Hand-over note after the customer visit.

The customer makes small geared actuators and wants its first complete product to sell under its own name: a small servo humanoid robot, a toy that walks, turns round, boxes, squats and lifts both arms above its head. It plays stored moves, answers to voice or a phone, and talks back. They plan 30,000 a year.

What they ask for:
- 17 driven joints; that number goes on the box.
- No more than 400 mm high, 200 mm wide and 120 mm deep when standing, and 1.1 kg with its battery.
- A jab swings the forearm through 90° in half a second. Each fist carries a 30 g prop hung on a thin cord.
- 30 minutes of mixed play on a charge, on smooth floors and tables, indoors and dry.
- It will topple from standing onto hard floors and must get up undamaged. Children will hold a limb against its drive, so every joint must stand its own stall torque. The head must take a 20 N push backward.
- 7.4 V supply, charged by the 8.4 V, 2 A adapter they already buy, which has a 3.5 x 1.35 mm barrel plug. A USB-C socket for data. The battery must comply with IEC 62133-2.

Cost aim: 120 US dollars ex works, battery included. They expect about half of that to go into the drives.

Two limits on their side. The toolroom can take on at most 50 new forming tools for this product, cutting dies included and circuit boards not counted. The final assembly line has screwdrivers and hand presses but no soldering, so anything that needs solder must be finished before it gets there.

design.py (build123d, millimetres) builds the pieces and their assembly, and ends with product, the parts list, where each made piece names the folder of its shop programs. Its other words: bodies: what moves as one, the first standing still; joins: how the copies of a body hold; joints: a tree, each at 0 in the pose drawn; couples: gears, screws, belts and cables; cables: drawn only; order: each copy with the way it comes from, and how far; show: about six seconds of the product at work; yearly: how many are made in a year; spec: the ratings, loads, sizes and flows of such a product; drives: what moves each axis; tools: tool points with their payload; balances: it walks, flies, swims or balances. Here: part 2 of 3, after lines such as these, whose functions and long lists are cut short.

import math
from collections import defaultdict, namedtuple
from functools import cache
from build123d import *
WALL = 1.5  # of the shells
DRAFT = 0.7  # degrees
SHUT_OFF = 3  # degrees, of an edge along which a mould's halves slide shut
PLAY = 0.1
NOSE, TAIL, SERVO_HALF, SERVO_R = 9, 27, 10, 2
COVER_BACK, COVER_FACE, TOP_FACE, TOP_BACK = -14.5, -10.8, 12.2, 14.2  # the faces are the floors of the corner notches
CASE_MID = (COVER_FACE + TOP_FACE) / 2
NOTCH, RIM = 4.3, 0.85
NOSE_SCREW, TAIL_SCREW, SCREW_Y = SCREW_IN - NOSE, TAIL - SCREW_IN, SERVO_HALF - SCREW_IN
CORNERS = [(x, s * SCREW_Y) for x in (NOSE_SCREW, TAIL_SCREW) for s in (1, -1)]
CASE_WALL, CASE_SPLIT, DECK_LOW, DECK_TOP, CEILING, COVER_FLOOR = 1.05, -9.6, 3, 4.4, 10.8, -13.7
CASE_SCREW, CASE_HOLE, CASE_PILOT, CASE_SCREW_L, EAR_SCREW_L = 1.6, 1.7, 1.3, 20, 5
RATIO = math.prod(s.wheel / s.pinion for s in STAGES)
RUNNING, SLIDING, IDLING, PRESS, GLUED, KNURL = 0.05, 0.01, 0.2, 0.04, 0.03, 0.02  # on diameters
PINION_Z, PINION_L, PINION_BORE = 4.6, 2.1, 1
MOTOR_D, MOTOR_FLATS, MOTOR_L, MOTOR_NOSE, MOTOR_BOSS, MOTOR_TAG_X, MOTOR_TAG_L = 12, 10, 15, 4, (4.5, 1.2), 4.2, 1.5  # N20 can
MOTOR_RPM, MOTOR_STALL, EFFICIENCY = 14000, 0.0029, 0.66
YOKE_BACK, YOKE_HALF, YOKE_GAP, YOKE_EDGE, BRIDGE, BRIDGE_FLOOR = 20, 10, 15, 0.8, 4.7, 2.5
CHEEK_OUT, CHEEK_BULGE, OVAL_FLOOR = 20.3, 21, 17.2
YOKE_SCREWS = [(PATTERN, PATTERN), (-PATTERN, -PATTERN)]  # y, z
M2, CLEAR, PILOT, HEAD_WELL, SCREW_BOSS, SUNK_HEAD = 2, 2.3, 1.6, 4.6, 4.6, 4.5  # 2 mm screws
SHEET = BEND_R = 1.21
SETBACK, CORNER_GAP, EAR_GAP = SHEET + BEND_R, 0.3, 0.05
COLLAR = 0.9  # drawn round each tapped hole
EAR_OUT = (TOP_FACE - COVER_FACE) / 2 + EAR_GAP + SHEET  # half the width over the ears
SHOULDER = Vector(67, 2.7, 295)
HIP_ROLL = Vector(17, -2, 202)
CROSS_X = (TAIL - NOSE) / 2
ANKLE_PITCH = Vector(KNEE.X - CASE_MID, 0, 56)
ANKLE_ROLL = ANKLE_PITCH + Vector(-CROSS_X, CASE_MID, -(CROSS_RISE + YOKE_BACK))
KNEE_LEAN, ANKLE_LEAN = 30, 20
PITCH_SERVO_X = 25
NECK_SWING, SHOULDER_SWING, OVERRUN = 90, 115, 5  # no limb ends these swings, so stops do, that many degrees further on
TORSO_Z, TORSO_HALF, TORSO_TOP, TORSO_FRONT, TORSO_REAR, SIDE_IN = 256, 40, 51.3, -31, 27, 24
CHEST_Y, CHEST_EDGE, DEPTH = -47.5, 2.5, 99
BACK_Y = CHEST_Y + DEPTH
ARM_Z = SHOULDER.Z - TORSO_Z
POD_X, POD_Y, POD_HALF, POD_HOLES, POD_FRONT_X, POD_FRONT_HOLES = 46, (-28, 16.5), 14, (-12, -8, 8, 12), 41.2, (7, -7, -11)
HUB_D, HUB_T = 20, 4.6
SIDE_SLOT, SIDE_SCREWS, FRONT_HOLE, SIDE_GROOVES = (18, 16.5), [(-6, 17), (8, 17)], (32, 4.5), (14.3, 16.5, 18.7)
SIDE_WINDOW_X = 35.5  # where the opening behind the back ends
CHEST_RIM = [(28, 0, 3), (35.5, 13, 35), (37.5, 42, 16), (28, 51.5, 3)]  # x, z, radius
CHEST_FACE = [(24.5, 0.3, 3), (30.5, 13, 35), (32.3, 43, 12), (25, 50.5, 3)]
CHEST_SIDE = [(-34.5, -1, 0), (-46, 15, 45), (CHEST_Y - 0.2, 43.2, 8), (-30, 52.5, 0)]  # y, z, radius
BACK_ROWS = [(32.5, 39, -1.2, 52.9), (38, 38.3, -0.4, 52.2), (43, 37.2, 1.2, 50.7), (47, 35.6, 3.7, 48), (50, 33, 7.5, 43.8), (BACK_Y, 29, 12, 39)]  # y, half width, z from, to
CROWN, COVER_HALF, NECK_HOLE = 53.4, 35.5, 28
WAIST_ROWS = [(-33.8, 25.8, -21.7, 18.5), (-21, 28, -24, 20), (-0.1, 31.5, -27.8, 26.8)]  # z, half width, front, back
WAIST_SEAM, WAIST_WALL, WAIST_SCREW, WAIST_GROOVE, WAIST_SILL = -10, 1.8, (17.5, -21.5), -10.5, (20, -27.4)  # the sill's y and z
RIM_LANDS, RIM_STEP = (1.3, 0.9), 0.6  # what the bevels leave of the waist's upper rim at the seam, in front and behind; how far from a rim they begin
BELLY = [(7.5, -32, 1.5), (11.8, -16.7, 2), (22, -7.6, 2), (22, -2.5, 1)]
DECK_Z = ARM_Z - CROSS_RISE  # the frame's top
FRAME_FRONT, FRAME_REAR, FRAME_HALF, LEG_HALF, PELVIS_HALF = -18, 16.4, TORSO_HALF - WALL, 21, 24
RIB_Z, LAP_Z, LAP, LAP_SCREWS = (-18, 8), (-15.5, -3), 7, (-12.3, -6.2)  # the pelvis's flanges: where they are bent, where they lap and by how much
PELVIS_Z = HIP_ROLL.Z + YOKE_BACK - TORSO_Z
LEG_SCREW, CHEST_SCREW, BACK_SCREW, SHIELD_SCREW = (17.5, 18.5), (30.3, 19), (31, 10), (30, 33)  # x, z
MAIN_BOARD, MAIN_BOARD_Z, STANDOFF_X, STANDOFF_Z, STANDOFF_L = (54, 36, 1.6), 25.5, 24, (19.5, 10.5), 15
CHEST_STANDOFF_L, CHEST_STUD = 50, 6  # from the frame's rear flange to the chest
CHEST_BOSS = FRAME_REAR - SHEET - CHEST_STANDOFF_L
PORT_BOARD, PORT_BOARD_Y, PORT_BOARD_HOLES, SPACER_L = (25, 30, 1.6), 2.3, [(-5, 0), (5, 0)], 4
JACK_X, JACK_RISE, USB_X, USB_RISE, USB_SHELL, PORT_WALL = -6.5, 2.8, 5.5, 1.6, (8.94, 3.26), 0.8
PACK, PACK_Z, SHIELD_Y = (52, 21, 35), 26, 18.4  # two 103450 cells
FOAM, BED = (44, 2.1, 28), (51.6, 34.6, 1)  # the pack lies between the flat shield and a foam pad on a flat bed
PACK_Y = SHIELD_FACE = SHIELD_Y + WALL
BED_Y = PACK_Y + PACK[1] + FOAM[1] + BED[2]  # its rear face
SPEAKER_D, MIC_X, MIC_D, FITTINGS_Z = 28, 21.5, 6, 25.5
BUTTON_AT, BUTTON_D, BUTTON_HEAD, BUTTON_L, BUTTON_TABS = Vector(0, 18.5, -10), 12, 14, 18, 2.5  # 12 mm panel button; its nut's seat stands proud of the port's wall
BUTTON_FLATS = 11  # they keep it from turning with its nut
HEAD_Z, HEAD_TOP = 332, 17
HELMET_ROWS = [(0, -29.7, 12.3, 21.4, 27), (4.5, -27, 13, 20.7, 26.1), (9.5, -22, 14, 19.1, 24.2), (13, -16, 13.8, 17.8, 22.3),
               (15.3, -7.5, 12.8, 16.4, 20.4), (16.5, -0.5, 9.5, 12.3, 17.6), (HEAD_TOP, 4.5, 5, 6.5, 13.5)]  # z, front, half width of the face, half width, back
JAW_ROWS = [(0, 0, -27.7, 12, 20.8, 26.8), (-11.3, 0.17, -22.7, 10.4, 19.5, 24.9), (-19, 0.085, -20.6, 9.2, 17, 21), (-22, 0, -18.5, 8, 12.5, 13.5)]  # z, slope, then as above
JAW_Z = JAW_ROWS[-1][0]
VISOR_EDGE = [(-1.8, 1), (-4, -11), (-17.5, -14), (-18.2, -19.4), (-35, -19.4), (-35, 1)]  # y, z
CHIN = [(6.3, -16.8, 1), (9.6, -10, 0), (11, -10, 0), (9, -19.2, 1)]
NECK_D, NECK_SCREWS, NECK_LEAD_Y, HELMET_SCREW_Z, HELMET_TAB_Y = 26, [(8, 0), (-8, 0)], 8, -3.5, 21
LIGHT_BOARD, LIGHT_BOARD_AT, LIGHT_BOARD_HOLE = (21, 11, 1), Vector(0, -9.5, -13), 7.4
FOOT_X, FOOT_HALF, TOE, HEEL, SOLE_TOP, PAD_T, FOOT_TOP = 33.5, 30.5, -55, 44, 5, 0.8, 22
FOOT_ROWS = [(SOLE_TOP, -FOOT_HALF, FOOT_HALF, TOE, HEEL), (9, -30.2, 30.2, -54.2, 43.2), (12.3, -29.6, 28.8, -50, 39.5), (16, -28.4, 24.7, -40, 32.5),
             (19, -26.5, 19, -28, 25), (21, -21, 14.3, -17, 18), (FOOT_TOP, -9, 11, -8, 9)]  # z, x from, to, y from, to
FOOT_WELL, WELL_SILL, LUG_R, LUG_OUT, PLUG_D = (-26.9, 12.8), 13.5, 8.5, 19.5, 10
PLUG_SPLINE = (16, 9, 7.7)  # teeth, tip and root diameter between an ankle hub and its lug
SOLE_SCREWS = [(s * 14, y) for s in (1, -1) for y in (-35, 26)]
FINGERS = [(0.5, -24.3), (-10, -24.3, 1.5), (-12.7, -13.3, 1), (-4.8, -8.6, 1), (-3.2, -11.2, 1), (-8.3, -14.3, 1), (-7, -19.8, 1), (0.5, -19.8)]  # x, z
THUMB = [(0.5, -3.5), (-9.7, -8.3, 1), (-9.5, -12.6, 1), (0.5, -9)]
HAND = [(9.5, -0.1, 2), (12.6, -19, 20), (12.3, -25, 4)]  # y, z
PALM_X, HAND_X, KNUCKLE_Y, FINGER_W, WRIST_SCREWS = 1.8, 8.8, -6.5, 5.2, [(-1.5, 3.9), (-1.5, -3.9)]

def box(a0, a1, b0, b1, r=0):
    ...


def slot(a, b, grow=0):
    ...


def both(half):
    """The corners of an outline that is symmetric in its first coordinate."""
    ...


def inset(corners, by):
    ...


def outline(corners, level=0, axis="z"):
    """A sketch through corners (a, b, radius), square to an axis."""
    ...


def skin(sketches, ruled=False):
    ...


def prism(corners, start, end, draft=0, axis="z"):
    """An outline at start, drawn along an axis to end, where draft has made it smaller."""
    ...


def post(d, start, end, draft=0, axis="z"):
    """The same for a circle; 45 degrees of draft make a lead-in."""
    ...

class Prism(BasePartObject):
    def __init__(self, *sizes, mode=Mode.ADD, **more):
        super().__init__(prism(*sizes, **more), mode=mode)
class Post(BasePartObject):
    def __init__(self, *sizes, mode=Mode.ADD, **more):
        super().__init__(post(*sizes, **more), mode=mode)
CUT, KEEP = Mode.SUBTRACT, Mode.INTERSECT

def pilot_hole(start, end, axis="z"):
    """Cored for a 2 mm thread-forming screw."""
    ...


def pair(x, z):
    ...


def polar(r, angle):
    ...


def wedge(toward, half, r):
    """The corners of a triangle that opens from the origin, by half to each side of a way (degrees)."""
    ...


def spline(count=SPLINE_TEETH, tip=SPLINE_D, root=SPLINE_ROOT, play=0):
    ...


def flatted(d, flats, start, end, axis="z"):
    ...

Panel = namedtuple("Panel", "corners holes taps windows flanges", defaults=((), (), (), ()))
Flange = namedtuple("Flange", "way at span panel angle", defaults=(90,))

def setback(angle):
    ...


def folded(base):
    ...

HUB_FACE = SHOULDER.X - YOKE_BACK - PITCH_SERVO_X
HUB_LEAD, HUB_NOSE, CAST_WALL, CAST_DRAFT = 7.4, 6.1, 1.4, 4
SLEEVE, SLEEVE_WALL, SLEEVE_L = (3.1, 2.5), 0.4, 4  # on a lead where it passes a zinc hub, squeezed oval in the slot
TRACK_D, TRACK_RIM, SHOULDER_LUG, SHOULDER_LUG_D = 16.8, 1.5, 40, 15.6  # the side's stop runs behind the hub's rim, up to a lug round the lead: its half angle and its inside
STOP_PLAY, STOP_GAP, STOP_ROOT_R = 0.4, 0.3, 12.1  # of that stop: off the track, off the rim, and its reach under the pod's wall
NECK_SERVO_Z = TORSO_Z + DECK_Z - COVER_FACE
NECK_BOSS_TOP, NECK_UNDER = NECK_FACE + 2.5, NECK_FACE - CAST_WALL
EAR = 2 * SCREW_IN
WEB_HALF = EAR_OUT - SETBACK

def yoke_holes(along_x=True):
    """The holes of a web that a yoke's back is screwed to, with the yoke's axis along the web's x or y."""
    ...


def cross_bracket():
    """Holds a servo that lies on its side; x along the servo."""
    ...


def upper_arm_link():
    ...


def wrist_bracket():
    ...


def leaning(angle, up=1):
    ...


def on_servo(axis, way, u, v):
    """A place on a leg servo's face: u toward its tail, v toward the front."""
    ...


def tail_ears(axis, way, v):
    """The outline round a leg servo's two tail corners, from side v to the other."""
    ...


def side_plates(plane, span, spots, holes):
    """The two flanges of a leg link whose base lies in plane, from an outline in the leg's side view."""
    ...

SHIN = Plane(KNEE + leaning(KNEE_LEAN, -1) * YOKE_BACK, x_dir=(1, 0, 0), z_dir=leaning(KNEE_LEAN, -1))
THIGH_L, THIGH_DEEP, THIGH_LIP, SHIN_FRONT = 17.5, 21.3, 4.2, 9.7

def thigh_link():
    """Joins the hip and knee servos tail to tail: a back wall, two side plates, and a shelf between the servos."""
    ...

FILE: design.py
def shin_link():
    """From the knee yoke's back to the ankle servo's tail; +y is the front."""
    ankle, turn, half, side = leaning(ANKLE_LEAN), KNEE_LEAN + ANKLE_LEAN, YOKE_HALF - SETBACK, EAR_OUT - SHEET - CORNER_GAP
    at = lambda y, z: SHIN.from_local_coords((0, y, z))
    spots = [(at(YOKE_HALF, SETBACK), 0), (on_servo(ANKLE_PITCH, ankle, TAIL + 13.8, SERVO_HALF), 0), *tail_ears(ANKLE_PITCH, ankle, 1),
             (on_servo(ANKLE_PITCH, ankle, TAIL + 2, -SERVO_HALF), 0), (at(-YOKE_HALF, SETBACK), 0)]
    holes = [on_servo(ANKLE_PITCH, ankle, u, v) for u, v in ((TAIL_SCREW, SCREW_Y), (TAIL_SCREW, -SCREW_Y), (TAIL + 7, 6))]
    lower = Flange(90, SHIN_FRONT, (-side, side), Panel(box(-side, side, setback(turn), 12.8)), turn)
    front = Panel(box(-side, side, SETBACK, SHIN_FRONT - setback(turn)), flanges=[lower])
    return Panel(box(-WEB_HALF, WEB_HALF, -half, half), **yoke_holes(), flanges=[Flange(90, YOKE_HALF, (-WEB_HALF, WEB_HALF), front), *side_plates(SHIN, (-half, half), spots, holes)])


FRAME = Plane((0, 0, TORSO_Z + DECK_Z), x_dir=(-1, 0, 0), z_dir=(0, 0, -1))
CARRIER_Y = SHOULDER.Y - CROSS_X  # middle of the shoulder servos' brackets
CARRIER_SCREWS = [(s * (PITCH_SERVO_X + CASE_MID) + x, CARRIER_Y - y) for s in (1, -1) for x, y in YOKE_SCREWS]


def torso_frame():  # a deck for three servos, flanged downward on four sides
    front, rear, side = FRAME_FRONT + SETBACK, FRAME_REAR - SETBACK, FRAME_HALF - SETBACK
    gap, prong, notch = SERVO_HALF - RIM + 0.2, 13.6, 14.9
    drop = lambda spots: [(x, DECK_Z - z) for x, z in spots]
    (leg, chest, back), standoffs, reach, end = drop([LEG_SCREW, CHEST_SCREW, BACK_SCREW]), drop((STANDOFF_X, z) for z in STANDOFF_Z), STANDOFF_X + 3.6, side - 1.4
    wall = lambda x0, x1, deep, **holes: Panel([(x0, SETBACK), (x1, SETBACK), (x1, deep, 2), (x0, deep, 2)], **holes)
    tabs = [Flange(270, -FRAME_FRONT, sorted((s * notch, s * reach)), wall(s * notch, s * reach, standoffs[1][1] + 3.6, holes=[(s * leg[0], leg[1], CLEAR)], taps=[(s * x, y) for x, y in standoffs])) for s in (1, -1)]
    sides = [Flange(90 - 90 * s, FRAME_HALF, sorted((-s * (front + 2), -s * (rear - 2))), wall(*sorted((-s * (front + 2), -s * (rear - 2))), 13, taps=[(-s * y, z) for y, z in drop(SIDE_SCREWS)])) for s in (1, -1)]
    skirt = both([(end, SETBACK), (end, back[1] + 3.7, 2), (back[0] - 5, back[1] + 3.7, 2), (back[0] - 5, leg[1] + 4, 2)])
    tail = Flange(90, FRAME_REAR, (-end, end), Panel(skirt, [(s * x, y, CLEAR) for s in (1, -1) for x, y in (leg, chest)], [(s * back[0], back[1]) for s in (1, -1)]))
    holes = [*((-x, y, CLEAR) for x, y in CARRIER_SCREWS), *((y, -x, CASE_HOLE) for x, y in CORNERS)]
    fork = [(5.2, NOSE + 0.5, 1), (5.2, 3.5, 1), (gap, 3.5, 1.5), (gap, EAR - TAIL, 0.6), (SERVO_HALF - EAR, EAR - TAIL, SERVO_R), (SERVO_HALF - EAR, -TAIL - 0.2, SERVO_R),
            (prong, -TAIL - 0.2, 3), (prong, front)]  # under the neck servo's corners
    return Panel(both([*fork, (side, front), (side, rear)]), holes, flanges=[*sides, tail, *tabs])


PELVIS_Y = (FRAME_FRONT + SHEET, FRAME_REAR - SHEET)


LAP_Y, LAP_X = sum(PELVIS_Y) / 2, LEG_HALF + SETBACK + SHEET + EAR_GAP


def pelvis_leg(outer):
    """Both strips of a leg are flanged inward. The rear leg's flanges lap over the front leg's and are screwed to them, which shuts the U to a box."""
    high, rise = DECK_Z - SETBACK - 0.3 - PELVIS_Z, lambda x, z: [(s * x, z - PELVIS_Z) for s in (1, -1)]
    (low, top), (lap_low, lap_top), screws = ([z - PELVIS_Z for z in levels] for levels in (RIB_Z, LAP_Z, LAP_SCREWS))
    half, middle = LEG_HALF + outer * (SHEET + EAR_GAP), PELVIS_Y[1] - LAP_Y
    gusset = [(low, SETBACK, 0), (top, SETBACK, 0), (top, 5, 1), (lap_top, middle + LAP / 2, 2), (lap_low, middle + LAP / 2, 2), (low, 5, 1)]
    fixings = lambda s: dict(holes=[(-s * z, middle, CLEAR) for z in screws]) if outer else dict(taps=[(-s * z, middle) for z in screws])
    flanges = [Flange(90 - 90 * s, half + SETBACK, sorted((-s * low, -s * top)), Panel([(-s * z, y, r) for z, y, r in gusset], **fixings(s))) for s in (1, -1)]
    step = [(LEG_HALF, low), (half, low), (half, top), (LEG_HALF, top)] if outer else []
    return Panel(both([(LEG_HALF, SETBACK), *step, (LEG_HALF, high, 2), (11, high, 1), (11, high - 4.5, 1)]),
                 taps=[*rise(*LEG_SCREW), *rise(*WAIST_SCREW)], windows=[box(-13.2, 13.2, 3.9, 46, 1.5)], flanges=flanges)


def pelvis():  # a tall U from the hip yokes up to the frame
    hips = [(s * HIP_ROLL.X, HIP_ROLL.Y) for s in (1, -1)]
    pattern = yoke_holes(along_x=False)
    return Panel(box(-PELVIS_HALF, PELVIS_HALF, PELVIS_Y[0] + SETBACK, PELVIS_Y[1] - SETBACK),
                 [(cx + x, cy + y, d) for cx, cy in hips for x, y, d in pattern["holes"]],
                 [*((cx + x, cy + y) for cx, cy in hips for x, y in pattern["taps"]), *((x, PORT_BOARD_Y + y) for x, y in PORT_BOARD_HOLES)],
                 [[(cx + x, cy + y, r) for x, y, r in pattern["windows"][0]] for cx, cy in hips],
                 flanges=[Flange(90, PELVIS_Y[1], (-LEG_HALF, LEG_HALF), pelvis_leg(outer=True)), Flange(270, -PELVIS_Y[0], (-LEG_HALF, LEG_HALF), pelvis_leg(outer=False))])


def make_cross_bracket():
    return folded(cross_bracket())


def make_upper_arm_link():
    return folded(upper_arm_link())


def make_wrist_bracket():
    return folded(wrist_bracket())


def make_thigh_link():
    return folded(thigh_link())


def make_shin_link():
    return folded(shin_link())


def make_torso_frame():
    return folded(torso_frame())


def make_pelvis():
    return folded(pelvis())


# ---------------------------------------------------------------- torso

def side_form(wall=0):
    """The left side shell's body, without its pod; with wall, the room inside it."""
    start = SIDE_IN - bool(wall)
    front = [(start, wall), (TORSO_HALF - wall, wall + 0.2, 8 - wall), (TORSO_HALF - wall, TORSO_TOP - wall - 0.2, 3.5 - wall), (start, TORSO_TOP - wall)]
    return (prism(front, TORSO_FRONT - 9, TORSO_REAR + 1, axis="y") & prism(box(TORSO_FRONT + wall, TORSO_REAR - wall, -5, 60), start, TORSO_HALF + 1, DRAFT, "x")).solid()


POD = box(*POD_Y, ARM_Z - POD_HALF, ARM_Z + POD_HALF, 4)
POD = [POD[0], (*POD[1][:2], 12), (*POD[2][:2], 12), POD[3]]
POD_ROOM = [(POD_Y[0] + 2, ARM_Z - 12.2, 1), (POD_Y[1] - 2, ARM_Z - 12.2, 9), (POD_Y[1] - 2, ARM_Z + 10.5, 9), (POD_Y[0] + 2, ARM_Z + 10.5, 1)]


def side_openings():  # in the floor for the pelvis's flange, and behind the chest and the back
    lean = (SIDE_WINDOW_X - SIDE_IN + 1) * math.tan(math.radians(SHUT_OFF))
    return [prism(box(LAP_Y, PELVIS_Y[1] + 0.3, -1, WALL + 1), LAP_X + 0.3, SIDE_IN - 1, -DRAFT, "x"),
            prism([(SIDE_IN - 1, 5.3), (28.5, 5.5), (34.3, 15.5), (34.3, 23), (28.5, 47), (SIDE_IN - 1, 47.2)], TORSO_FRONT - 1, TORSO_FRONT + 3, axis="y"),
            prism([(SIDE_IN - 1, 5.6 - lean), (SIDE_WINDOW_X, 5.6, 4), (SIDE_WINDOW_X, 46, 2), (SIDE_IN - 1, 46 + lean)], TORSO_REAR - 3, TORSO_REAR + 1, axis="y")]


def side_holes():
    """The pod's four small holes, and the countersinks of the side screws."""
    return [*(Pos(0, SHOULDER.Y - TAIL_SCREW, ARM_Z + z) * post(2, POD_X, POD_X - 2.5, axis="x") for z in POD_HOLES),
            *(Pos(0, *at) * post(SUNK_HEAD, TORSO_HALF, TORSO_HALF - (SUNK_HEAD - CLEAR) / 2, 45, "x") for at in SIDE_SCREWS)]


def front_holes():
    """One low in the side's front, and three in the pod's."""
    x, z = FRONT_HOLE
    return [Pos(x, 0, z) * post(1.6, TORSO_FRONT + 3, TORSO_FRONT - 12, axis="y"), *(Pos(POD_FRONT_X, 0, ARM_Z + rise) * post(1.4, POD_Y[0] + 2.2, TORSO_FRONT - 12, axis="y") for rise in POD_FRONT_HOLES)]


def shoulder_stop():  # inside the pod, at the front of the hub's hole
    outer, inner = (PITCH_SERVO_X + HUB_FACE - deep for deep in (TRACK_RIM + STOP_GAP, HUB_T))
    with BuildPart() as stop:
        Prism(wedge(180, 180 - SHOULDER_SWING - OVERRUN - SHOULDER_LUG, STOP_ROOT_R), outer, inner, DRAFT, "x")
        Post(TRACK_D + 2 * STOP_PLAY, outer, inner, -DRAFT, "x", mode=CUT)
    return stop.part


def make_left_side():
    inner = TORSO_HALF - WALL
    with BuildPart() as side:
        add(side_form())
        Prism([(TORSO_FRONT + 1, 5.5), (-35, 13, 22), (-35, 42, 14), (TORSO_FRONT + 1, 49.3)], inner - 0.6, TORSO_HALF, axis="x")  # cheek beside the chest
        Prism(POD, inner + 0.5, POD_X, 2, "x")
        chamfer(side.faces().sort_by(Axis.X)[-1].edges(), 1)
        add(side_form(WALL), mode=CUT)
        Prism(POD_ROOM, inner - 2.5, POD_X - WALL, DRAFT, "x", mode=CUT)
        add(side_openings(), mode=CUT)
        with Locations((0, SHOULDER.Y, ARM_Z)):
            Post(HUB_D + 0.8, POD_X - 2, POD_X, axis="x", mode=CUT)
            add(shoulder_stop())
        add(side_holes(), mode=CUT)
        Prism(box(POD_Y[0] - 1, POD_Y[0] + 8, ARM_Z - 4, ARM_Z + 4, 0.5), POD_X, POD_X - 0.5, axis="x", mode=CUT)
        Prism(box(-27, -12, 8.5, 23, 1), TORSO_HALF, TORSO_HALF - 0.4, axis="x", mode=CUT)  # sunk panel
        with Locations(*((0, 0, z) for z in SIDE_GROOVES)):  # across the front edge
            Prism(box(-37, -28, -0.5, 0.5), TORSO_HALF, TORSO_HALF - 0.4, 10, "x", mode=CUT)
        with Locations((0, *SIDE_SLOT)):
            Prism(box(-3.5, 3.5, -2.2, 2.2, 2.1), inner - 1, TORSO_HALF, axis="x", mode=CUT)
        with Locations(*((0, *spot) for spot in SIDE_SCREWS)):  # behind the arm
            Post(CLEAR, inner - 1, TORSO_HALF, axis="x", mode=CUT)
        add(front_holes(), mode=CUT)
        add(prism(box(-29.5, -12, 4.3, 4.8), 34, TORSO_HALF, axis="x").cut(side_form(0.3)), mode=CUT)  # seam under the panel
    return side.part


def make_right_side():
    return mirror(make_left_side(), Plane.YZ)


def chest_profile(wall):
    return inset([*CHEST_SIDE, (-20, 52.5), (-20, -1)], wall)


@cache
def chest_form(wall=0):
    """The chest with the scoop under the chin; with wall, the room inside it."""
    rear = TORSO_FRONT + bool(wall)
    with BuildPart() as form:
        loft([outline(inset(both(CHEST_RIM), wall * 1.05), rear, "y"), outline(inset(both(CHEST_FACE), wall * 1.05), CHEST_Y - 1, "y")], ruled=True)
        Prism(chest_profile(wall), -TORSO_HALF, TORSO_HALF, axis="x", mode=KEEP)
        brow = outline(chest_profile(wall), 0, "x").outer_wire()
        fillet(form.edges().filter_by(lambda e: all(brow.distance_to((0, p.Y, p.Z)) < 0.01 for p in (e @ 0.3, e @ 0.7)) and abs((e @ 0).Z - (e @ 1).Z) > 0.01), CHEST_EDGE - wall)
        loft([outline(inset(both([(half, z, 2), (half + 5, z + 10, 0)]), -wall), y, "y") for y, half, z in ((CHEST_Y, 10.5, 43.8), (TORSO_FRONT + 2, 13, 49.3))], ruled=True, mode=CUT)
    return form.part.solid()


def chest_fittings():  # two short bosses for the standoffs, cored to a wall's thickness from the skin and tied to the side
    x, z = CHEST_SCREW
    with BuildPart() as fittings:
        with Locations(*pair(x, z)):
            Post(SCREW_BOSS - 0.6, CHEST_BOSS, CHEST_Y, -DRAFT, "y")
        for s in (1, -1):
            Prism(box(s * x, s * TORSO_HALF, z - 0.4, z + 0.4), CHEST_BOSS - 0.5, CHEST_Y, -DRAFT, "y")
        add(chest_form(WALL / 2), mode=KEEP)
    return fittings.part


def make_chest():
    with BuildPart() as chest:
        add(chest_form())
        add(chest_form(WALL), mode=CUT)
        add(chest_fittings())
        with Locations(*pair(*CHEST_SCREW)):
            pilot_hole(CHEST_BOSS, CHEST_BOSS - CHEST_STUD - 2.5, "y")
        Prism(box(0.2 - SIDE_IN, SIDE_IN - 0.2, 0.2, WALL), TORSO_FRONT, WAIST_ROWS[-1][2] - PLAY, axis="y")  # lip to the waist
    return chest.part


def back_section(y, half, z0, z1):
    return outline([(-half, z0, 13), (half, z0, 13), (half, z1, 7), (-half, z1, 7)], y, "y")


@cache
def back_form(wall=0):
    """The back's band and dome; with wall, the room inside them."""
    band, half, z0, z1 = BACK_ROWS[0]
    deep = 1 - wall / (BACK_Y - band)
    dome = [(band + (y - band) * deep, h - wall, a + wall, b - wall) for y, h, a, b in BACK_ROWS]
    with BuildPart() as form:
        loft([back_section(*row) for row in dome])
        step = 0 if wall else 0.3
        loft([back_section(y, half + more - wall, z0 - more + wall, z1 + more - wall) for y, more in ((TORSO_REAR - bool(wall), step + 0.1), (band, step))], ruled=True)
    return form.part.solid()


BACK_INSIDE, SPEAKER_LEAD_X = BACK_Y - WALL, -7.6
BACK_WELLS = [*pair(*BACK_SCREW), *pair(*CHEST_SCREW)]
CRADLE_X, CRADLE_Y, RIB_R = 16.5, TORSO_REAR + 4, 0.4  # the pack's cradle and the fillet of its ribs
GRILLE = [(x, math.sqrt(11.5 ** 2 - x ** 2)) for x in (-9, -6, -3, 0, 3, 6, 9)]

def make_back():
    width, deep, high = PACK
    with BuildPart() as fittings:
        with Locations(*BACK_WELLS):
            Post(HEAD_WELL + 2.4, FRAME_REAR, BACK_Y, -DRAFT, "y")
        with Locations(*pair(*SHIELD_SCREW)):
            Post(SCREW_BOSS - 0.4, SHIELD_FACE, BACK_Y, -DRAFT, "y")
            pilot_hole(SHIELD_FACE, SHIELD_FACE + 6, "y")
        for x in (-CRADLE_X, CRADLE_X):  # cradle: only flat walls face the pack; their ribs and the speaker's ring carry the bed
            for s in (1, -1):
                edge = PACK_Z + s * (high / 2 + 0.4)
                Prism(box(x - 5, x + 5, edge, edge + s), CRADLE_Y, BACK_Y, -DRAFT, "y")
                Prism(box(x - 0.5, x + 0.5, edge + s * 0.4, PACK_Z + s * 30), CRADLE_Y, BACK_Y, -DRAFT, "y")
                Prism(box(x - 0.5, x + 0.5, edge - s * 8, edge + s * 0.4), BED_Y, BACK_Y, -DRAFT, "y")
        for s in (1, -1):
            edge = s * (width / 2 + 0.5)
            Prism(box(edge, edge + s, PACK_Z - 2, PACK_Z + 3), CRADLE_Y, BACK_Y, -DRAFT, "y")
            Prism(box(edge + s * 0.4, s * 40, PACK_Z, PACK_Z + 1), CRADLE_Y, BACK_Y, -DRAFT, "y")
        for x, d, rim in ((0, SPEAKER_D, BED_Y), (MIC_X, MIC_D, BACK_INSIDE - 2.5)):
            with Locations((x, 0, FITTINGS_Z)):
                Post(d + 2.3, rim, BACK_Y, -1, "y")
                Post(d + PLAY, BACK_INSIDE - 0.6, rim, -1, "y", mode=CUT)
                Post(d - 2.5, BACK_INSIDE - 0.6, BACK_Y, axis="y", mode=CUT)
        Prism(box(SPEAKER_LEAD_X - 1.6, SPEAKER_LEAD_X + 1.6, FITTINGS_Z - SPEAKER_D / 2 - 1, FITTINGS_Z), BED_Y + 3, BED_Y - 0.5, -3, "y", mode=CUT)
        add(back_form(WALL / 2).fuse(prism(box(-36, 36, 5, 40), 0, TORSO_REAR, axis="y")), mode=KEEP)
    with BuildPart() as back:
        add(back_form())
        add(back_form(WALL), mode=CUT)
        add(fittings.part)
        webs = [*(((x, CRADLE_Y + 3, PACK_Z + s * (high / 2 + 3)), Axis.X) for x in (-CRADLE_X, CRADLE_X) for s in (1, -1)),
                *(((s * (width / 2 + 5), CRADLE_Y + 3, PACK_Z + 0.5), Axis.Z) for s in (1, -1))]
        flanks = [face for at, across in webs for face in back.faces().filter_by(across, tolerance=2 * DRAFT).sort_by_distance(at)[:2]]
        fillet([edge for face in flanks for edge in face.edges().sort_by(Axis.Y)[1:]], RIB_R)
        with Locations(*BACK_WELLS):
            Post(HEAD_WELL, FRAME_REAR + WALL, BACK_Y, -DRAFT, "y", mode=CUT)
            Post(CLEAR, FRAME_REAR, FRAME_REAR + WALL, axis="y", mode=CUT)
        for x, half in GRILLE:
            for s in (1, -1):
                Prism(box(x - 0.8, x + 0.8, FITTINGS_Z + s * 0.8, FITTINGS_Z + s * half, 0.7), BACK_INSIDE - 0.5, BACK_Y + 1, axis="y", mode=CUT)
        with Locations((MIC_X, 0, FITTINGS_Z)):
            Post(1.5, BACK_INSIDE - 0.5, BACK_Y + 1, axis="y", mode=CUT)
    return back.part


def make_pack_shield():  # shuts the pack in the back and keeps the frame's screws off it
    (x, z), half, high = SHIELD_SCREW, PACK[0] / 2, PACK[2] / 2
    with BuildPart() as shield:
        Prism(both([(half, PACK_Z - high, 2), (half, z - 3.5, 1), (x + 3.5, z - 3.5, 2), (x + 3.5, z + 3.5, 2), (half, z + 3.5, 1), (half, PACK_Z + high, 2)]), SHIELD_FACE, SHIELD_Y, 2, "y")
        for rib in (z - 2.9, z + 2.9):
            Prism(box(-x - 1, x + 1, rib - 0.6, rib + 0.6), SHIELD_Y, SHIELD_Y - 2.5, 2, "y")
        with Locations(*pair(x, z)):
            Post(CLEAR, SHIELD_Y, SHIELD_FACE, axis="y", mode=CUT)
    return shield.part


BED_PLAN = box(-BED[0] / 2, BED[0] / 2, -BED[1] / 2, BED[1] / 2, 2)


def make_pack_bed():  # spreads a backward fall over the pack's face, and keeps the ribs and the speaker off it
    with BuildPart() as bed:
        extrude(outline(BED_PLAN), BED[2], dir=(0, 0, 1))
    return bed.part


TONGUES = [(TORSO_FRONT, -1, 49.5), (TORSO_REAR, 1, 51.25)]  # root, way, top


def make_top_cover():
    low, r = TORSO_TOP + 0.05, NECK_HOLE / 2
    with BuildPart() as cover:
        Prism([(-COVER_HALF, low), (COVER_HALF, low), (COVER_HALF, CROWN - 1.1, 0.6), (10, CROWN, 150), (-10, CROWN, 150), (-COVER_HALF, CROWN - 1.1, 0.6)], TORSO_FRONT + PLAY, TORSO_REAR - PLAY, axis="y")
        Prism([(TORSO_FRONT - 1, CROWN - 1.2), (TORSO_FRONT + 16, CROWN + 0.1), (TORSO_FRONT - 1, CROWN + 1)], -TORSO_HALF, TORSO_HALF, axis="x", mode=CUT)
        for s in (1, -1):  # tongues under the chest and the back, between the sides
            x0, x1 = s * 18, s * (SIDE_IN - PLAY)
            for y, way, z in TONGUES:
                Prism(box(x0, x1, y - way * 3.5, y - way * PLAY), low, z - 1)
                Prism(box(x0, x1, y - way * 1, y + way * 1.2), z, z - 1)
        Prism([(-r, TORSO_FRONT - 5), (r, TORSO_FRONT - 5), (r, r, r - 0.01), (-r, r, r - 0.01)], low - 1, CROWN + 1, mode=CUT)
    return cover.part


def waist_span(low, top):
    """Between two heights, with draft away from the seam."""
    return prism([(-30, low + 0.3), (WAIST_SEAM, low + 0.02), (30, low + 0.5), (30, top - 0.5), (WAIST_SEAM, top - 0.02), (-30, top - 0.3)], -35, 35, axis="x")


@cache
def waist_form(wall=0):
    """Both halves of the waist; with wall, the room inside, which is open at the top."""
    rows = [*WAIST_ROWS, (WAIST_ROWS[-1][0] + 1.5, *WAIST_ROWS[-1][1:])] if wall else WAIST_ROWS
    low, top = rows[0][0], rows[-1][0]
    with BuildPart() as form:
        loft([outline(inset(both([(half - 0.7, front, 4), (half, WAIST_SEAM, 0), (half - 1, back, 5)]), wall), z) for z, half, front, back in rows], ruled=True)
        add(waist_span(low + wall * 0.7, top), mode=KEEP)
    return form.part.solid()


WAIST_LEAN = math.degrees(math.atan2(WAIST_ROWS[0][2] - WAIST_ROWS[-1][2], WAIST_ROWS[-1][0] - WAIST_ROWS[0][0]))
BELLY_FACE = Pos(0, WAIST_ROWS[-1][2], WAIST_ROWS[-1][0]) * Rot(90 + WAIST_LEAN, 0, 0)  # z out of the waist's front
BELLY_T, BELLY_SINK = 1, 0.8


def pelvis_room(way, leg):
    web, bend = (prism(box(-half - PLAY, half + PLAY, PELVIS_Z - 1, PELVIS_Z + high), end + way * PLAY, WAIST_SEAM, -draft, "y")
                 for half, high, end, draft in ((PELVIS_HALF, 3.2, leg - way * SETBACK, 0.55), (LEG_HALF, 3, leg, SHUT_OFF)))
    return web.fuse(bend)


def rim_bevels(way, leg):
    """The inner edges of a waist half's two open rims are bevelled, widest at the seam; the mould parts along them"""
    (low, low_half, *_), (top, top_half, *ends) = WAIST_ROWS[0], WAIST_ROWS[-1]
    slope, start = math.tan(math.radians(SHUT_OFF)), WAIST_SEAM - way * 3
    half = lambda y, x, at: x - way * (y - at) * slope
    far, notch = ends[way > 0] - way * (WAIST_WALL - 0.2), leg - way * (SETBACK - PLAY)
    plans = ([(half(y, top_half - RIM_LANDS[way > 0], WAIST_SEAM), y, r) for y, r in ((start, 0), (far, 2))], [(half(y, PELVIS_HALF + PLAY, notch), y, 0) for y in (start, notch)])
    return [prism(both(plan), level, level + up * 5).fuse(prism(both(plan), level, level - up * WALL, 45)) for plan, level, up in zip(plans, (top - RIM_STEP, low + RIM_STEP), (1, -1))]


def waist_half(way, leg):
    """The front (way -1) or back (1) of the waist, with two wells for the screws into the pelvis leg at y = leg."""
    with BuildPart() as bosses:
        with Locations(*pair(*WAIST_SCREW)):
            Post(HEAD_WELL + 2.6, leg, way * 30, -1, "y")
        add(waist_form(WAIST_WALL / 2), mode=KEEP)
    with BuildPart() as half:
        add(waist_form())
        add(waist_form(WAIST_WALL), mode=CUT)
        add(bosses.part)
        Prism(box(-40, 40, -40, 5), WAIST_SEAM, way * 35, axis="y", mode=KEEP)
        add([pelvis_room(way, leg), *rim_bevels(way, leg)], mode=CUT)
        with Locations(*pair(*WAIST_SCREW)):
            Post(HEAD_WELL + 0.2, leg + way * WALL, way * 30, -1, "y", mode=CUT)
            Post(CLEAR, leg, leg + way * WALL, axis="y", mode=CUT)
    return half.part


def make_waist_front():
    facet = [(23, -11.8, 0.3), (14.6, -18.6, 2), (13, -25.2, 1.5), (20.7, -30, 0.3)]
    with BuildPart() as front:
        add(waist_half(-1, PELVIS_Y[0]))
        add(BELLY_FACE * prism(both(BELLY), -BELLY_SINK, 1, -WAIST_LEAN), mode=CUT)
        Prism(inset(both(BELLY), 2.5), -18.5, -30, axis="y", mode=CUT)
        for s in (1, -1):
            add(BELLY_FACE * prism([(s * x, z, r) for x, z, r in facet], -0.6, 0.2, -45), mode=CUT)
    return front.part


PORT_BOARD_Z = PELVIS_Z + SHEET + COLLAR + SPACER_L


def button_well(wall=0):  # the button lies below the waist's skin
    return Pos(BUTTON_AT) * post(BUTTON_HEAD + 0.6 + 1.6 * wall, -wall, 12, -1, "y")


PORT_FACE = PORT_BOARD_Z + PORT_BOARD[2]
PORT_FLOOR = PORT_BOARD_Y + PORT_BOARD[1] / 2 + PLAY + PORT_WALL


def port_well(wall=0):
    """Takes the body of a barrel plug, 10 across, and of a USB-C plug, 12.35 x 6.5, right down to their sockets."""
    axis = PORT_FACE + JACK_RISE
    return prism(inset(box(JACK_X - 5.6, USB_X + 6.8, axis - 5.4, axis + 5.3, 2), -wall), PORT_FLOOR - wall, 30, -1, "y")


def make_waist_back():
    with BuildPart() as back:
        add(waist_half(1, PELVIS_Y[1]))
        add([button_well(WALL) & waist_form(WAIST_WALL / 2), port_well(PORT_WALL) & waist_form(WAIST_WALL / 2)])
        add(port_well(PORT_WALL) & prism(box(-20, 20, PELVIS_Z, WAIST_SILL[1]), PORT_FLOOR, WAIST_SILL[0], 2, "y"))  # sill under the sockets
        add([button_well(), port_well()], mode=CUT)
        add(prism(box(-40, 40, WAIST_SEAM, 40), WAIST_GROOVE - 0.25, WAIST_GROOVE + 0.25).cut(waist_form(0.3)), mode=CUT)
        add(Pos(BUTTON_AT) * flatted(BUTTON_D + 0.2, BUTTON_FLATS + 0.2, 0, -WALL, "y"), mode=CUT)
        with Locations((JACK_X, 0, PORT_FACE + JACK_RISE)):  # for a 3.5 x 1.35 barrel plug
            Post(4.8, PORT_FLOOR - PORT_WALL, PORT_FLOOR, axis="y", mode=CUT)
        with Locations((USB_X, 0, PORT_FACE + USB_RISE)):  # for a USB-C socket's shell
            Prism(inset(box(-USB_SHELL[0] / 2, USB_SHELL[0] / 2, -USB_SHELL[1] / 2, USB_SHELL[1] / 2, 0.3), -0.4), PORT_FLOOR - PORT_WALL, PORT_FLOOR, axis="y", mode=CUT)
        ledge = [(PORT_FLOOR - 0.2, -0.06), (PORT_FLOOR - 2.6, -0.08), (PORT_FLOOR - 3.2, -0.5), (PORT_FLOOR - 3.2, -1.2), (PORT_FLOOR - 0.2, -1.3)]
        Prism([(y, PORT_BOARD_Z + z) for y, z in ledge], -3.5, 0.2, axis="x")  # under the board's edge
    return back.part


def make_belly_panel():
    with BuildPart() as panel:
        Prism(inset(both(BELLY), PLAY), 0, BELLY_T, 2)
        chamfer(panel.edges().group_by(Axis.Z)[-1], 0.2)
    return panel.part


# ---------------------------------------------------------------- head

def head_plan(front, face, half, back):
    """The head from above: a bowed face, two cheeks that run back from it, and a round back."""
    long = back - front
    side = [(face, front + 0.022 * long, 0.13 * half), (half * 0.93, front + 0.36 * long, 0.5 * long), (half * 1.035, front + 0.76 * long, 0.36 * long), (half * 0.66, back, 0.15 * long)]
    return [(0, front - 0.008 * long, 2.4 * face), *both(side)]


@cache
def helmet_form(wall=0):
    (_, front, _, half, back), middle = HELMET_ROWS[0], 4
    across, up = 1 - wall / half, 1 - wall / HEAD_TOP
    rows = [(z * up, middle + (y0 - middle) * (1 - 1.2 * wall / (middle - front)), face * across, w * across, middle + (y1 - middle) * (1 - wall / (back - middle))) for z, y0, face, w, y1 in HELMET_ROWS]
    return skin([outline(head_plan(*plan), z) for z, *plan in rows])


@cache
def jaw_form(wall=0):
    """The jaw's three facets; with wall, that much inside them, and open at the top."""
    sections = []
    for (z, slope, *plan), lift in zip(JAW_ROWS, (0.3, 0.2, 0.6, 1)):
        sections.append(Pos(0, 0, z + lift * (abs(wall) if z == 0 else wall)) * Rot(math.degrees(math.atan(slope)), 0, 0) * outline(inset(head_plan(*plan), wall)))
    return skin(sections, ruled=True)


HELMET_PEGS = [(s * 16.2, 4) for s in (1, -1)]
HELMET_WALL = 1.8


def make_helmet():
    with BuildPart() as fittings:
        Prism(box(-2.8, 2.8, HELMET_TAB_Y - 4.5, HELMET_TAB_Y - PLAY), HELMET_SCREW_Z - 2.8, HEAD_TOP, -0.55)
        with Locations(*HELMET_PEGS):
            Post(3.8, 0, HEAD_TOP, -DRAFT)
            Post(2, 0, -2.8)
        add(helmet_form(HELMET_WALL / 2).fuse(prism(box(-18, 18, 0, 22), -10, 0)), mode=KEEP)
    with BuildPart() as helmet:
        add(helmet_form())
        add(helmet_form(HELMET_WALL), mode=CUT)
        add(fittings.part)
        add(prism(both([(6, -15, 2), (9, -5, 1)]), 10, HEAD_TOP + 1).cut(Pos(0, 0, -0.35) * helmet_form()), mode=CUT)  # sunk panel on the brow
        with Locations((0, 0, HELMET_SCREW_Z)):
            Post(PILOT, HELMET_TAB_Y - 5, HELMET_TAB_Y + 1, axis="y", mode=CUT)
    return helmet.part


EAR_SLOT = [(16.2, 1), (13.8, 1), (11.3, -7), (13.3, -6.6)]
JAW_NECK_TOP = NECK_BOSS_TOP + NECK_SERVO_Z - HEAD_Z
LIGHT_SCREWS = [(s * LIGHT_BOARD_HOLE, LIGHT_BOARD_AT.Y) for s in (1, -1)]


def make_jaw():
    with BuildPart() as fittings:
        with Locations(*NECK_SCREWS):
            Post(SCREW_BOSS + 2.6, JAW_Z, JAW_NECK_TOP + WALL, 1)
        with Locations(*LIGHT_SCREWS):
            Post(SCREW_BOSS, JAW_Z, LIGHT_BOARD_AT.Z, 1)
            pilot_hole(LIGHT_BOARD_AT.Z, LIGHT_BOARD_AT.Z - 5.8)
        with Locations(*HELMET_PEGS):
            Post(4.2, 0, JAW_Z, -DRAFT)
            Post(2.1, 0, -3, mode=CUT)
        Prism(box(-3.4, 3.4, HELMET_TAB_Y + PLAY, 30), -PLAY, JAW_Z, -0.55)
        Prism(box(-2.3, 2.3, HELMET_TAB_Y + 1.6, 31), HELMET_SCREW_Z + 2.3, HELMET_SCREW_Z - 2.3, mode=CUT)
        add(jaw_form(WALL / 2), mode=KEEP)
    with BuildPart() as jaw:
        add(jaw_form())
        add(jaw_form(WALL), mode=CUT)
        add(fittings.part)
        Prism(VISOR_EDGE, -25, 25, axis="x", mode=CUT)
        add(prism(EAR_SLOT, -25, 25, axis="x").cut(jaw_form(0.55)), mode=CUT)
        Post(7.1, JAW_Z, JAW_Z + WALL, mode=CUT)
        with Locations(*NECK_SCREWS):
            Post(SCREW_BOSS + PLAY, JAW_Z, JAW_NECK_TOP, CAST_DRAFT, mode=CUT)
            Post(CLEAR, JAW_Z, JAW_NECK_TOP + WALL, mode=CUT)
        with Locations((0, NECK_LEAD_Y)):
            Prism(box(-2.8, 2.8, -1.5, 1.5, 1), JAW_Z, JAW_Z + WALL + 0.5, mode=CUT)
        add(helmet_screw_well(), mode=CUT)
    return jaw.part


def helmet_screw_well():
    well = prism(box(-2.3, 2.3, HELMET_SCREW_Z - 2.3, HELMET_SCREW_Z + 2.3), HELMET_TAB_Y + 1.6, 40, -DRAFT, "y")
    return well.fuse(Pos(0, 0, HELMET_SCREW_Z) * post(CLEAR, HELMET_TAB_Y - 0.5, HELMET_TAB_Y + 2, axis="y"))


VISOR_SINK, VISOR_IN = 0.3, 2.55


def make_visor():
    window = inset(VISOR_EDGE, PLAY)
    with BuildPart() as visor:
        add(jaw_form(VISOR_SINK))
        Prism(window, -25, 25, axis="x", mode=KEEP)
        add(jaw_form(WALL + 0.04) & prism([(-0.3, 1), (-2.7, -12.2), (-16, -15.3), (-17.3, -19.3), (-35, -19.3), (-35, 1)], -25, 25, axis="x"))  # flange behind the jaw
        add(jaw_form(VISOR_IN), mode=CUT)
        Prism(inset(head_plan(*JAW_ROWS[2][2:]), VISOR_IN - 0.1), -16, JAW_Z, mode=CUT)
        Prism(box(-25, 25, -35, 5), -0.05, 3, mode=CUT)
    return visor.part


def make_chin_guard():
    with BuildPart() as guard:
        Prism(both(CHIN), -18.4, -30, axis="y")
        add(jaw_form(-0.8), mode=KEEP)
        add(jaw_form(VISOR_SINK - PLAY), mode=CUT)
    return guard.part


# ---------------------------------------------------------------- feet and fists

def foot_plan(x0, x1, y0, y1):
    """A rounded outline with bowed sides."""
    wide, middle = x1 - x0, (y0 + y1) / 2
    bow, r, side = 0.035 * (y1 - y0), 0.3 * min(wide, y1 - y0), 2.4 * (y1 - y0)
    over = side * (1 / math.cos(math.atan(0.07)) - 1)
    return [(x0 + bow, y0, r), (x1 - bow, y0, r), (x1 + over, middle, side), (x1 - bow, y1, r), (x0 + bow, y1, r), (x0 - over, middle, side)]


FOOT_WALL = 1.9
FOOT_PLAN = foot_plan(*FOOT_ROWS[0][1:])
LUG_AT = Vector(ANKLE_ROLL.X - FOOT_X, ANKLE_ROLL.Y, ANKLE_ROLL.Z)


@cache
def foot_form(wall=0):
    across, along, up = 1 - wall * 0.8 / FOOT_HALF, 1 - wall * 0.9 / HEEL, 1 - wall / (FOOT_TOP - SOLE_TOP)
    return skin([outline(foot_plan(x0 * across, x1 * across, y0 * along, y1 * along), SOLE_TOP + (z - SOLE_TOP) * up) for z, x0, x1, y0, y1 in FOOT_ROWS])


def foot_well(grow=0):
    """The room in which the ankle servo rolls; above a sill it is open toward the other foot."""
    plan = lambda x0: box(x0 - grow, FOOT_WELL[1] + grow, LUG_AT.Y - YOKE_GAP - grow, LUG_AT.Y + YOKE_GAP + grow, 1 + grow)
    sill = prism(box(-50, FOOT_WELL[0] - grow, -30, 30), SOLE_TOP - 2, WELL_SILL - grow, DRAFT)
    return prism(plan(-FOOT_HALF - 5), SOLE_TOP - 1, 45, -0.55).cut(sill)


def lug_bore(way):
    """The seat of the ankle's horn (way -1, in front) or idler."""
    return Pos(LUG_AT) * prism(spline(*PLUG_SPLINE), way * (YOKE_GAP - 0.5), way * OVAL_FLOOR, axis="y").fuse(post(PLUG_D, way * OVAL_FLOOR, way * 70, -DRAFT, "y"))


def lug(way):
    foot = [(-LUG_R - 0.15, -9), (LUG_R + 0.15, -9), (LUG_R - 0.15, LUG_R, LUG_R - 0.3), (0.15 - LUG_R, LUG_R, LUG_R - 0.3)]
    crown = [(x - math.copysign(1.7, x), z - 1.7, *(r - 1.7 for r in radius)) for x, z, *radius in foot]
    body = skin([outline(foot, way * YOKE_GAP, "y"), outline(foot, way * (OVAL_FLOOR + 0.5), "y"), outline(crown, way * (LUG_OUT + 0.2), "y")], ruled=True)
    return Pos(LUG_AT) * (body & prism(box(-15, 15, -LUG_OUT - 0.1, LUG_OUT + 0.1), -9, LUG_R + 1, 0.6))


def make_left_foot():
    with BuildPart() as fittings:
        Prism(box(-FOOT_HALF, FOOT_WELL[1] + 1.1, LUG_AT.Y - YOKE_GAP - 1.1, LUG_AT.Y + YOKE_GAP + 1.1, 2), SOLE_TOP, FOOT_TOP, -1)
        Prism(box(LUG_AT.X - 5.5, LUG_AT.X + 5.5, -36, 36), LUG_AT.Z - PLUG_D / 2 - 1.5, FOOT_TOP, -1)  # under the hubs' way in
        with Locations(*SOLE_SCREWS):
            Post(SCREW_BOSS, SOLE_TOP, FOOT_TOP, -1)
            pilot_hole(SOLE_TOP, SOLE_TOP + 6)
        add(foot_form(FOOT_WALL / 2), mode=KEEP)
    with BuildPart() as foot:
        add([foot_form(), lug(1), lug(-1)])
        add(foot_form(FOOT_WALL), mode=CUT)
        add(fittings.part)
        add([lug_bore(1), lug_bore(-1)], mode=CUT)
        add(foot_well(), mode=CUT)
    return foot.part


def make_right_foot():
    return mirror(make_left_foot(), Plane.YZ)


def make_sole():
    floor = PAD_T + WALL
    with BuildPart() as sole:
        Prism(FOOT_PLAN, SOLE_TOP, PAD_T, 1.5)
        Prism(inset(FOOT_PLAN, 1.7), SOLE_TOP, floor, 1, mode=CUT)
        for y in (-26, 19):
            Prism(box(-28, 28, y - 0.5, y + 0.5), floor, SOLE_TOP)
        with Locations(*SOLE_SCREWS):
            Post(HEAD_WELL + 2.6, floor, SOLE_TOP, 1)
            Post(HEAD_WELL, PAD_T, SOLE_TOP - WALL, 1, mode=CUT)
            Post(CLEAR, PAD_T, SOLE_TOP, mode=CUT)
    return sole.part


PAD_PLAN = inset(FOOT_PLAN, 0.8)
PAD_HOLE = 5


def make_sole_pad():
    with BuildPart() as pad:
        extrude(outline(PAD_PLAN), PAD_T, dir=(0, 0, 1))
        with Locations(*SOLE_SCREWS):
            Post(PAD_HOLE, 0, PAD_T, mode=CUT)
    return pad.part


FINGER_GAPS = [k * FINGER_W for k in (-1, 0, 1)]


def finger_gaps():
    """Grooves between the four fingers, round their outside."""
    path = [(-1, -25), (-1, -23.3), (-9.2, -23.1), (-11.5, -13.6), (-11.5, -11), (-15, -11), (-15, -25)]
    return [skin([outline(path, y - 0.5, "y"), outline(path, y + 0.5, "y")], ruled=True) for y in FINGER_GAPS]


def make_left_fist():
    half = 2 * FINGER_W
    with BuildPart() as fist:
        for corners, front, rear in ((FINGERS, -half, half), (box(-0.9, 0.6, -21, -1), -9, 9), (box(-4.6, 0.6, -6.5, -0.6, 0.5), -8, 8)):
            for end in (front, rear):
                Prism(corners, KNUCKLE_Y, end, 0.6, "y")
        Prism(THUMB, KNUCKLE_Y, -half - 0.5, 1, "y")
        Prism(inset(both(HAND), 0.2), 0.3, PALM_X, axis="x")
        Prism(box(-4.3, PALM_X, -7.8, 7.8, 0.5), -1.5, 0)
        Prism(inset(both(HAND), WALL + PLAY), PALM_X, PALM_X + 1, 3, "x")  # spigot in the hand plate
        add(finger_gaps(), mode=CUT)
        Prism(box(-3.2, 0.6, -1.7, 1.7, 0.5), 0, -5, 1, mode=CUT)
        with Locations(*WRIST_SCREWS):
            Post(PILOT, 0, -5.4, mode=CUT)
    return fist.part


def make_right_fist():
    return mirror(make_left_fist(), Plane.YZ)


def make_hand_plate():
    with BuildPart() as plate:
        Prism(both(HAND), PALM_X, HAND_X + 1, 2, "x")
        Prism([(0, 1), (HAND_X - 1.2, 1), (HAND_X + 0.2, -13, 120), (HAND_X - 0.8, -26), (0, -26)], -15, 15, axis="y", mode=KEEP)
        fillet(plate.edges().filter_by(lambda e: min((e @ 0).X, (e @ 1).X) > HAND_X - 2 and abs(e.center().Y) + abs(e.center().Z + 12.5) > 11), 1.2)
        Prism(inset(both(HAND), WALL), PALM_X, HAND_X - 2.8, 2, "x", mode=CUT)
        Prism(both([(4.5, -4.2, 1), (7, 1, 0)]), HAND_X - 1.4, HAND_X + 1, axis="x", mode=CUT)
    return plate.part


# ---------------------------------------------------------------- boards and bought parts

def bare_board(sizes, holes):
    width, length, thickness = sizes
    with BuildPart() as board:
        with BuildSketch():
            RectangleRounded(width, length, 1.5)
            with Locations(*holes):
                Circle(1.1, mode=CUT)
        extrude(amount=thickness)
    return board.part


MAIN_HOLES = [(s * STANDOFF_X, z - MAIN_BOARD_Z) for s in (1, -1) for z in STANDOFF_Z]
LIGHT_HOLES = [(s * LIGHT_BOARD_HOLE, 0) for s in (1, -1)]


def make_main_board():
    return bare_board(MAIN_BOARD, MAIN_HOLES)


def make_port_board():
    return bare_board(PORT_BOARD, PORT_BOARD_HOLES)


def make_light_board():
    return bare_board(LIGHT_BOARD, LIGHT_HOLES)


def make_screw(d, length, head, high, tip=0.24):
    with BuildPart() as screw:
        with BuildSketch(Plane.XZ):
            add(outline([(0, high), (0.3 * head, high), (head / 2, 0.45 * high), (head / 2, 0), (d / 2, 0), (d / 2, tip - length), (max(d / 2 - tip, 0.2), -length), (0, -length)]))
        revolve(axis=Axis.Z)
        with PolarLocations(0, 2, angular_range=180):  # cross recess
            Prism(box(-0.55 * d, 0.55 * d, -0.12 * d, 0.12 * d), 0.35 * high, high, mode=CUT)
    return screw.part


def make_sunk_screw(length):
    with BuildPart() as screw:
        Post(M2, 0, -length)
        Post(SUNK_HEAD - 0.02, 0, -1.24, 45)
        extrude(outline([tuple(polar(0.75, k * math.pi / 3))[:2] for k in range(6)]), 0.8, dir=(0, 0, -1), mode=CUT)
    return screw.part


def make_ring(bore, outside, width, flange=0):
    with BuildPart() as ring:
        Post(outside, 0, width)
        if flange:
            Post(flange, 0, CEILING - TOP_FACE + width)
        if bore:
            Post(bore, 0, width, mode=CUT)
    return ring.part


def make_pin(d, length):
    with BuildPart() as pin:
        Post(d, 0, length)
        chamfer(pin.edges().filter_by(GeomType.CIRCLE), d / 10)
    return pin.part


SHAFT_L = PINION_Z + PINION_L - DECK_LOW


def make_motor_can():
    with BuildPart() as can:
        add(flatted(MOTOR_D, MOTOR_FLATS, -MOTOR_L, 0))
        Post(MOTOR_NOSE, 0, 0.7)
        Post(MOTOR_BOSS[0], -MOTOR_L, -MOTOR_L - MOTOR_BOSS[1])
        with Locations(*pair(MOTOR_TAG_X, -MOTOR_L)):  # solder tags
            Prism(box(-0.15, 0.15, -0.75, 0.75), 0, -MOTOR_TAG_L)
        Post(MOTOR_FLATS - 1, 1.2 - MOTOR_L, -0.8, mode=CUT)
        Post(PINION_BORE + 0.04, 0.4 - MOTOR_L, 1, mode=CUT)
    return can.part


def make_motor_rotor():
    with BuildPart() as rotor:
        Post(PINION_BORE, 0.5 - MOTOR_L, 1.4)
        Post(PINION_BORE + KNURL, 1.4, SHAFT_L)  # a straight knurl whose crests, 1.08 across, cut into the pinion; drawn plain at its mean size
        Post(MOTOR_FLATS - 1.6, 3.5 - MOTOR_L, -2.5)
        Post(3, 1.3 - MOTOR_L, -0.9)
    return rotor.part


STANDOFF_STUD, STANDOFF_THREAD = 3, 8


def make_standoff(length, stud):
    with BuildPart() as standoff:
        with BuildSketch():
            RegularPolygon(1.75, 6, major_radius=False)
        extrude(amount=length)
        Post(M2, 0, -stud)
        Post(M2, length, length - STANDOFF_THREAD, mode=CUT)
    return standoff.part


def make_sleeve():
    with BuildPart() as sleeve:
        Prism(slot(*SLEEVE), 0, SLEEVE_L)
        Prism(slot(*SLEEVE, -SLEEVE_WALL), 0, SLEEVE_L, mode=CUT)
    return sleeve.part


def make_pack():
    with BuildPart() as pack:
        Box(*PACK)
        fillet(pack.edges().filter_by(Axis.X), 2.5)
    return pack.part


WASHER = (2.2, 5, 0.3)
COUPLER, COUPLER_AT = (9, 8, 3.6), (0, -8)  # on the thigh link's back wall


def make_pad(sizes):
    with BuildPart() as pad:
        Box(*sizes)
    return pad.part


def make_speaker():
    with BuildPart() as speaker:
        with BuildSketch(Plane.XZ):
            add(outline([(0, -1.2), (5, -2), (12, -0.4), (12, 0), (SPEAKER_D / 2, 0), (SPEAKER_D / 2, -1.1), (11.4, -3.1), (6.75, -3.1), (6.75, -5), (0, -5)]))
        revolve(axis=Axis.Z)
    return speaker.part


def make_button():
    with BuildPart() as button:
        Post(BUTTON_HEAD, 0, 1.5)
        chamfer(button.edges().sort_by(Axis.Z)[-1], 0.8)
        Post(9, 1.5, 1.8)
        add(flatted(BUTTON_D, BUTTON_FLATS, 0, -12))
        Post(BUTTON_D - 2, 0, -BUTTON_L)
        with Locations(*pair(BUTTON_TABS, -BUTTON_L)):
            Prism(box(-0.25, 0.25, -1.1, 1.1), 0, -5)
    return button.part


def make_button_nut():
    with BuildPart() as nut:
        with BuildSketch():
            RegularPolygon(BUTTON_HEAD / 2, 6, major_radius=False)
            Circle(BUTTON_D / 2, mode=CUT)
        extrude(amount=3)
    return nut.part

# ---------------------------------------------------------------- where every copy goes

X, Y, Z = Vector(1, 0, 0), Vector(0, 1, 0), Vector(0, 0, 1)
places, bodies = defaultdict(list), defaultdict(list, torso=[])
joints, couples, drives, joins, order, cables = [], [], [], [], [], []
STALL = round(MOTOR_STALL * RATIO * EFFICIENCY, 2)
SPEED = round(MOTOR_RPM * 6 / RATIO)


def frame(origin, x, z):
    return Plane(origin, x_dir=x, z_dir=z).location


def facing(origin, z):
    return Plane(origin, z_dir=z).location


def spot(at, *xyz):
    return (at * Pos(*xyz)).position


def way(at, local):
    return spot(at, local) - at.position


def listed(vector):
    return [round(v, 4) for v in vector]


def place(piece, at, body):
    places[piece].append(at)
    bodies[body].append(name := f"{piece}-{len(places[piece])}")
    return name


def put(names, side=None, travel=45):
    return {"put": [names] if isinstance(names, str) else names, **({"from": listed(side), "travel": travel} if side else {})}


def group(name, *steps):
    order.append({"group": name, "steps": list(steps)})
    return "@" + name


def screws(piece, spots, head_side, body, travel=30):
    return put([place(piece, facing(at, head_side), body) for at in spots], head_side, travel)


def named(step):
    return step["put"][0]


Servo = namedtuple("Servo", "name at hub case_body hub_body swing output group ears turned")
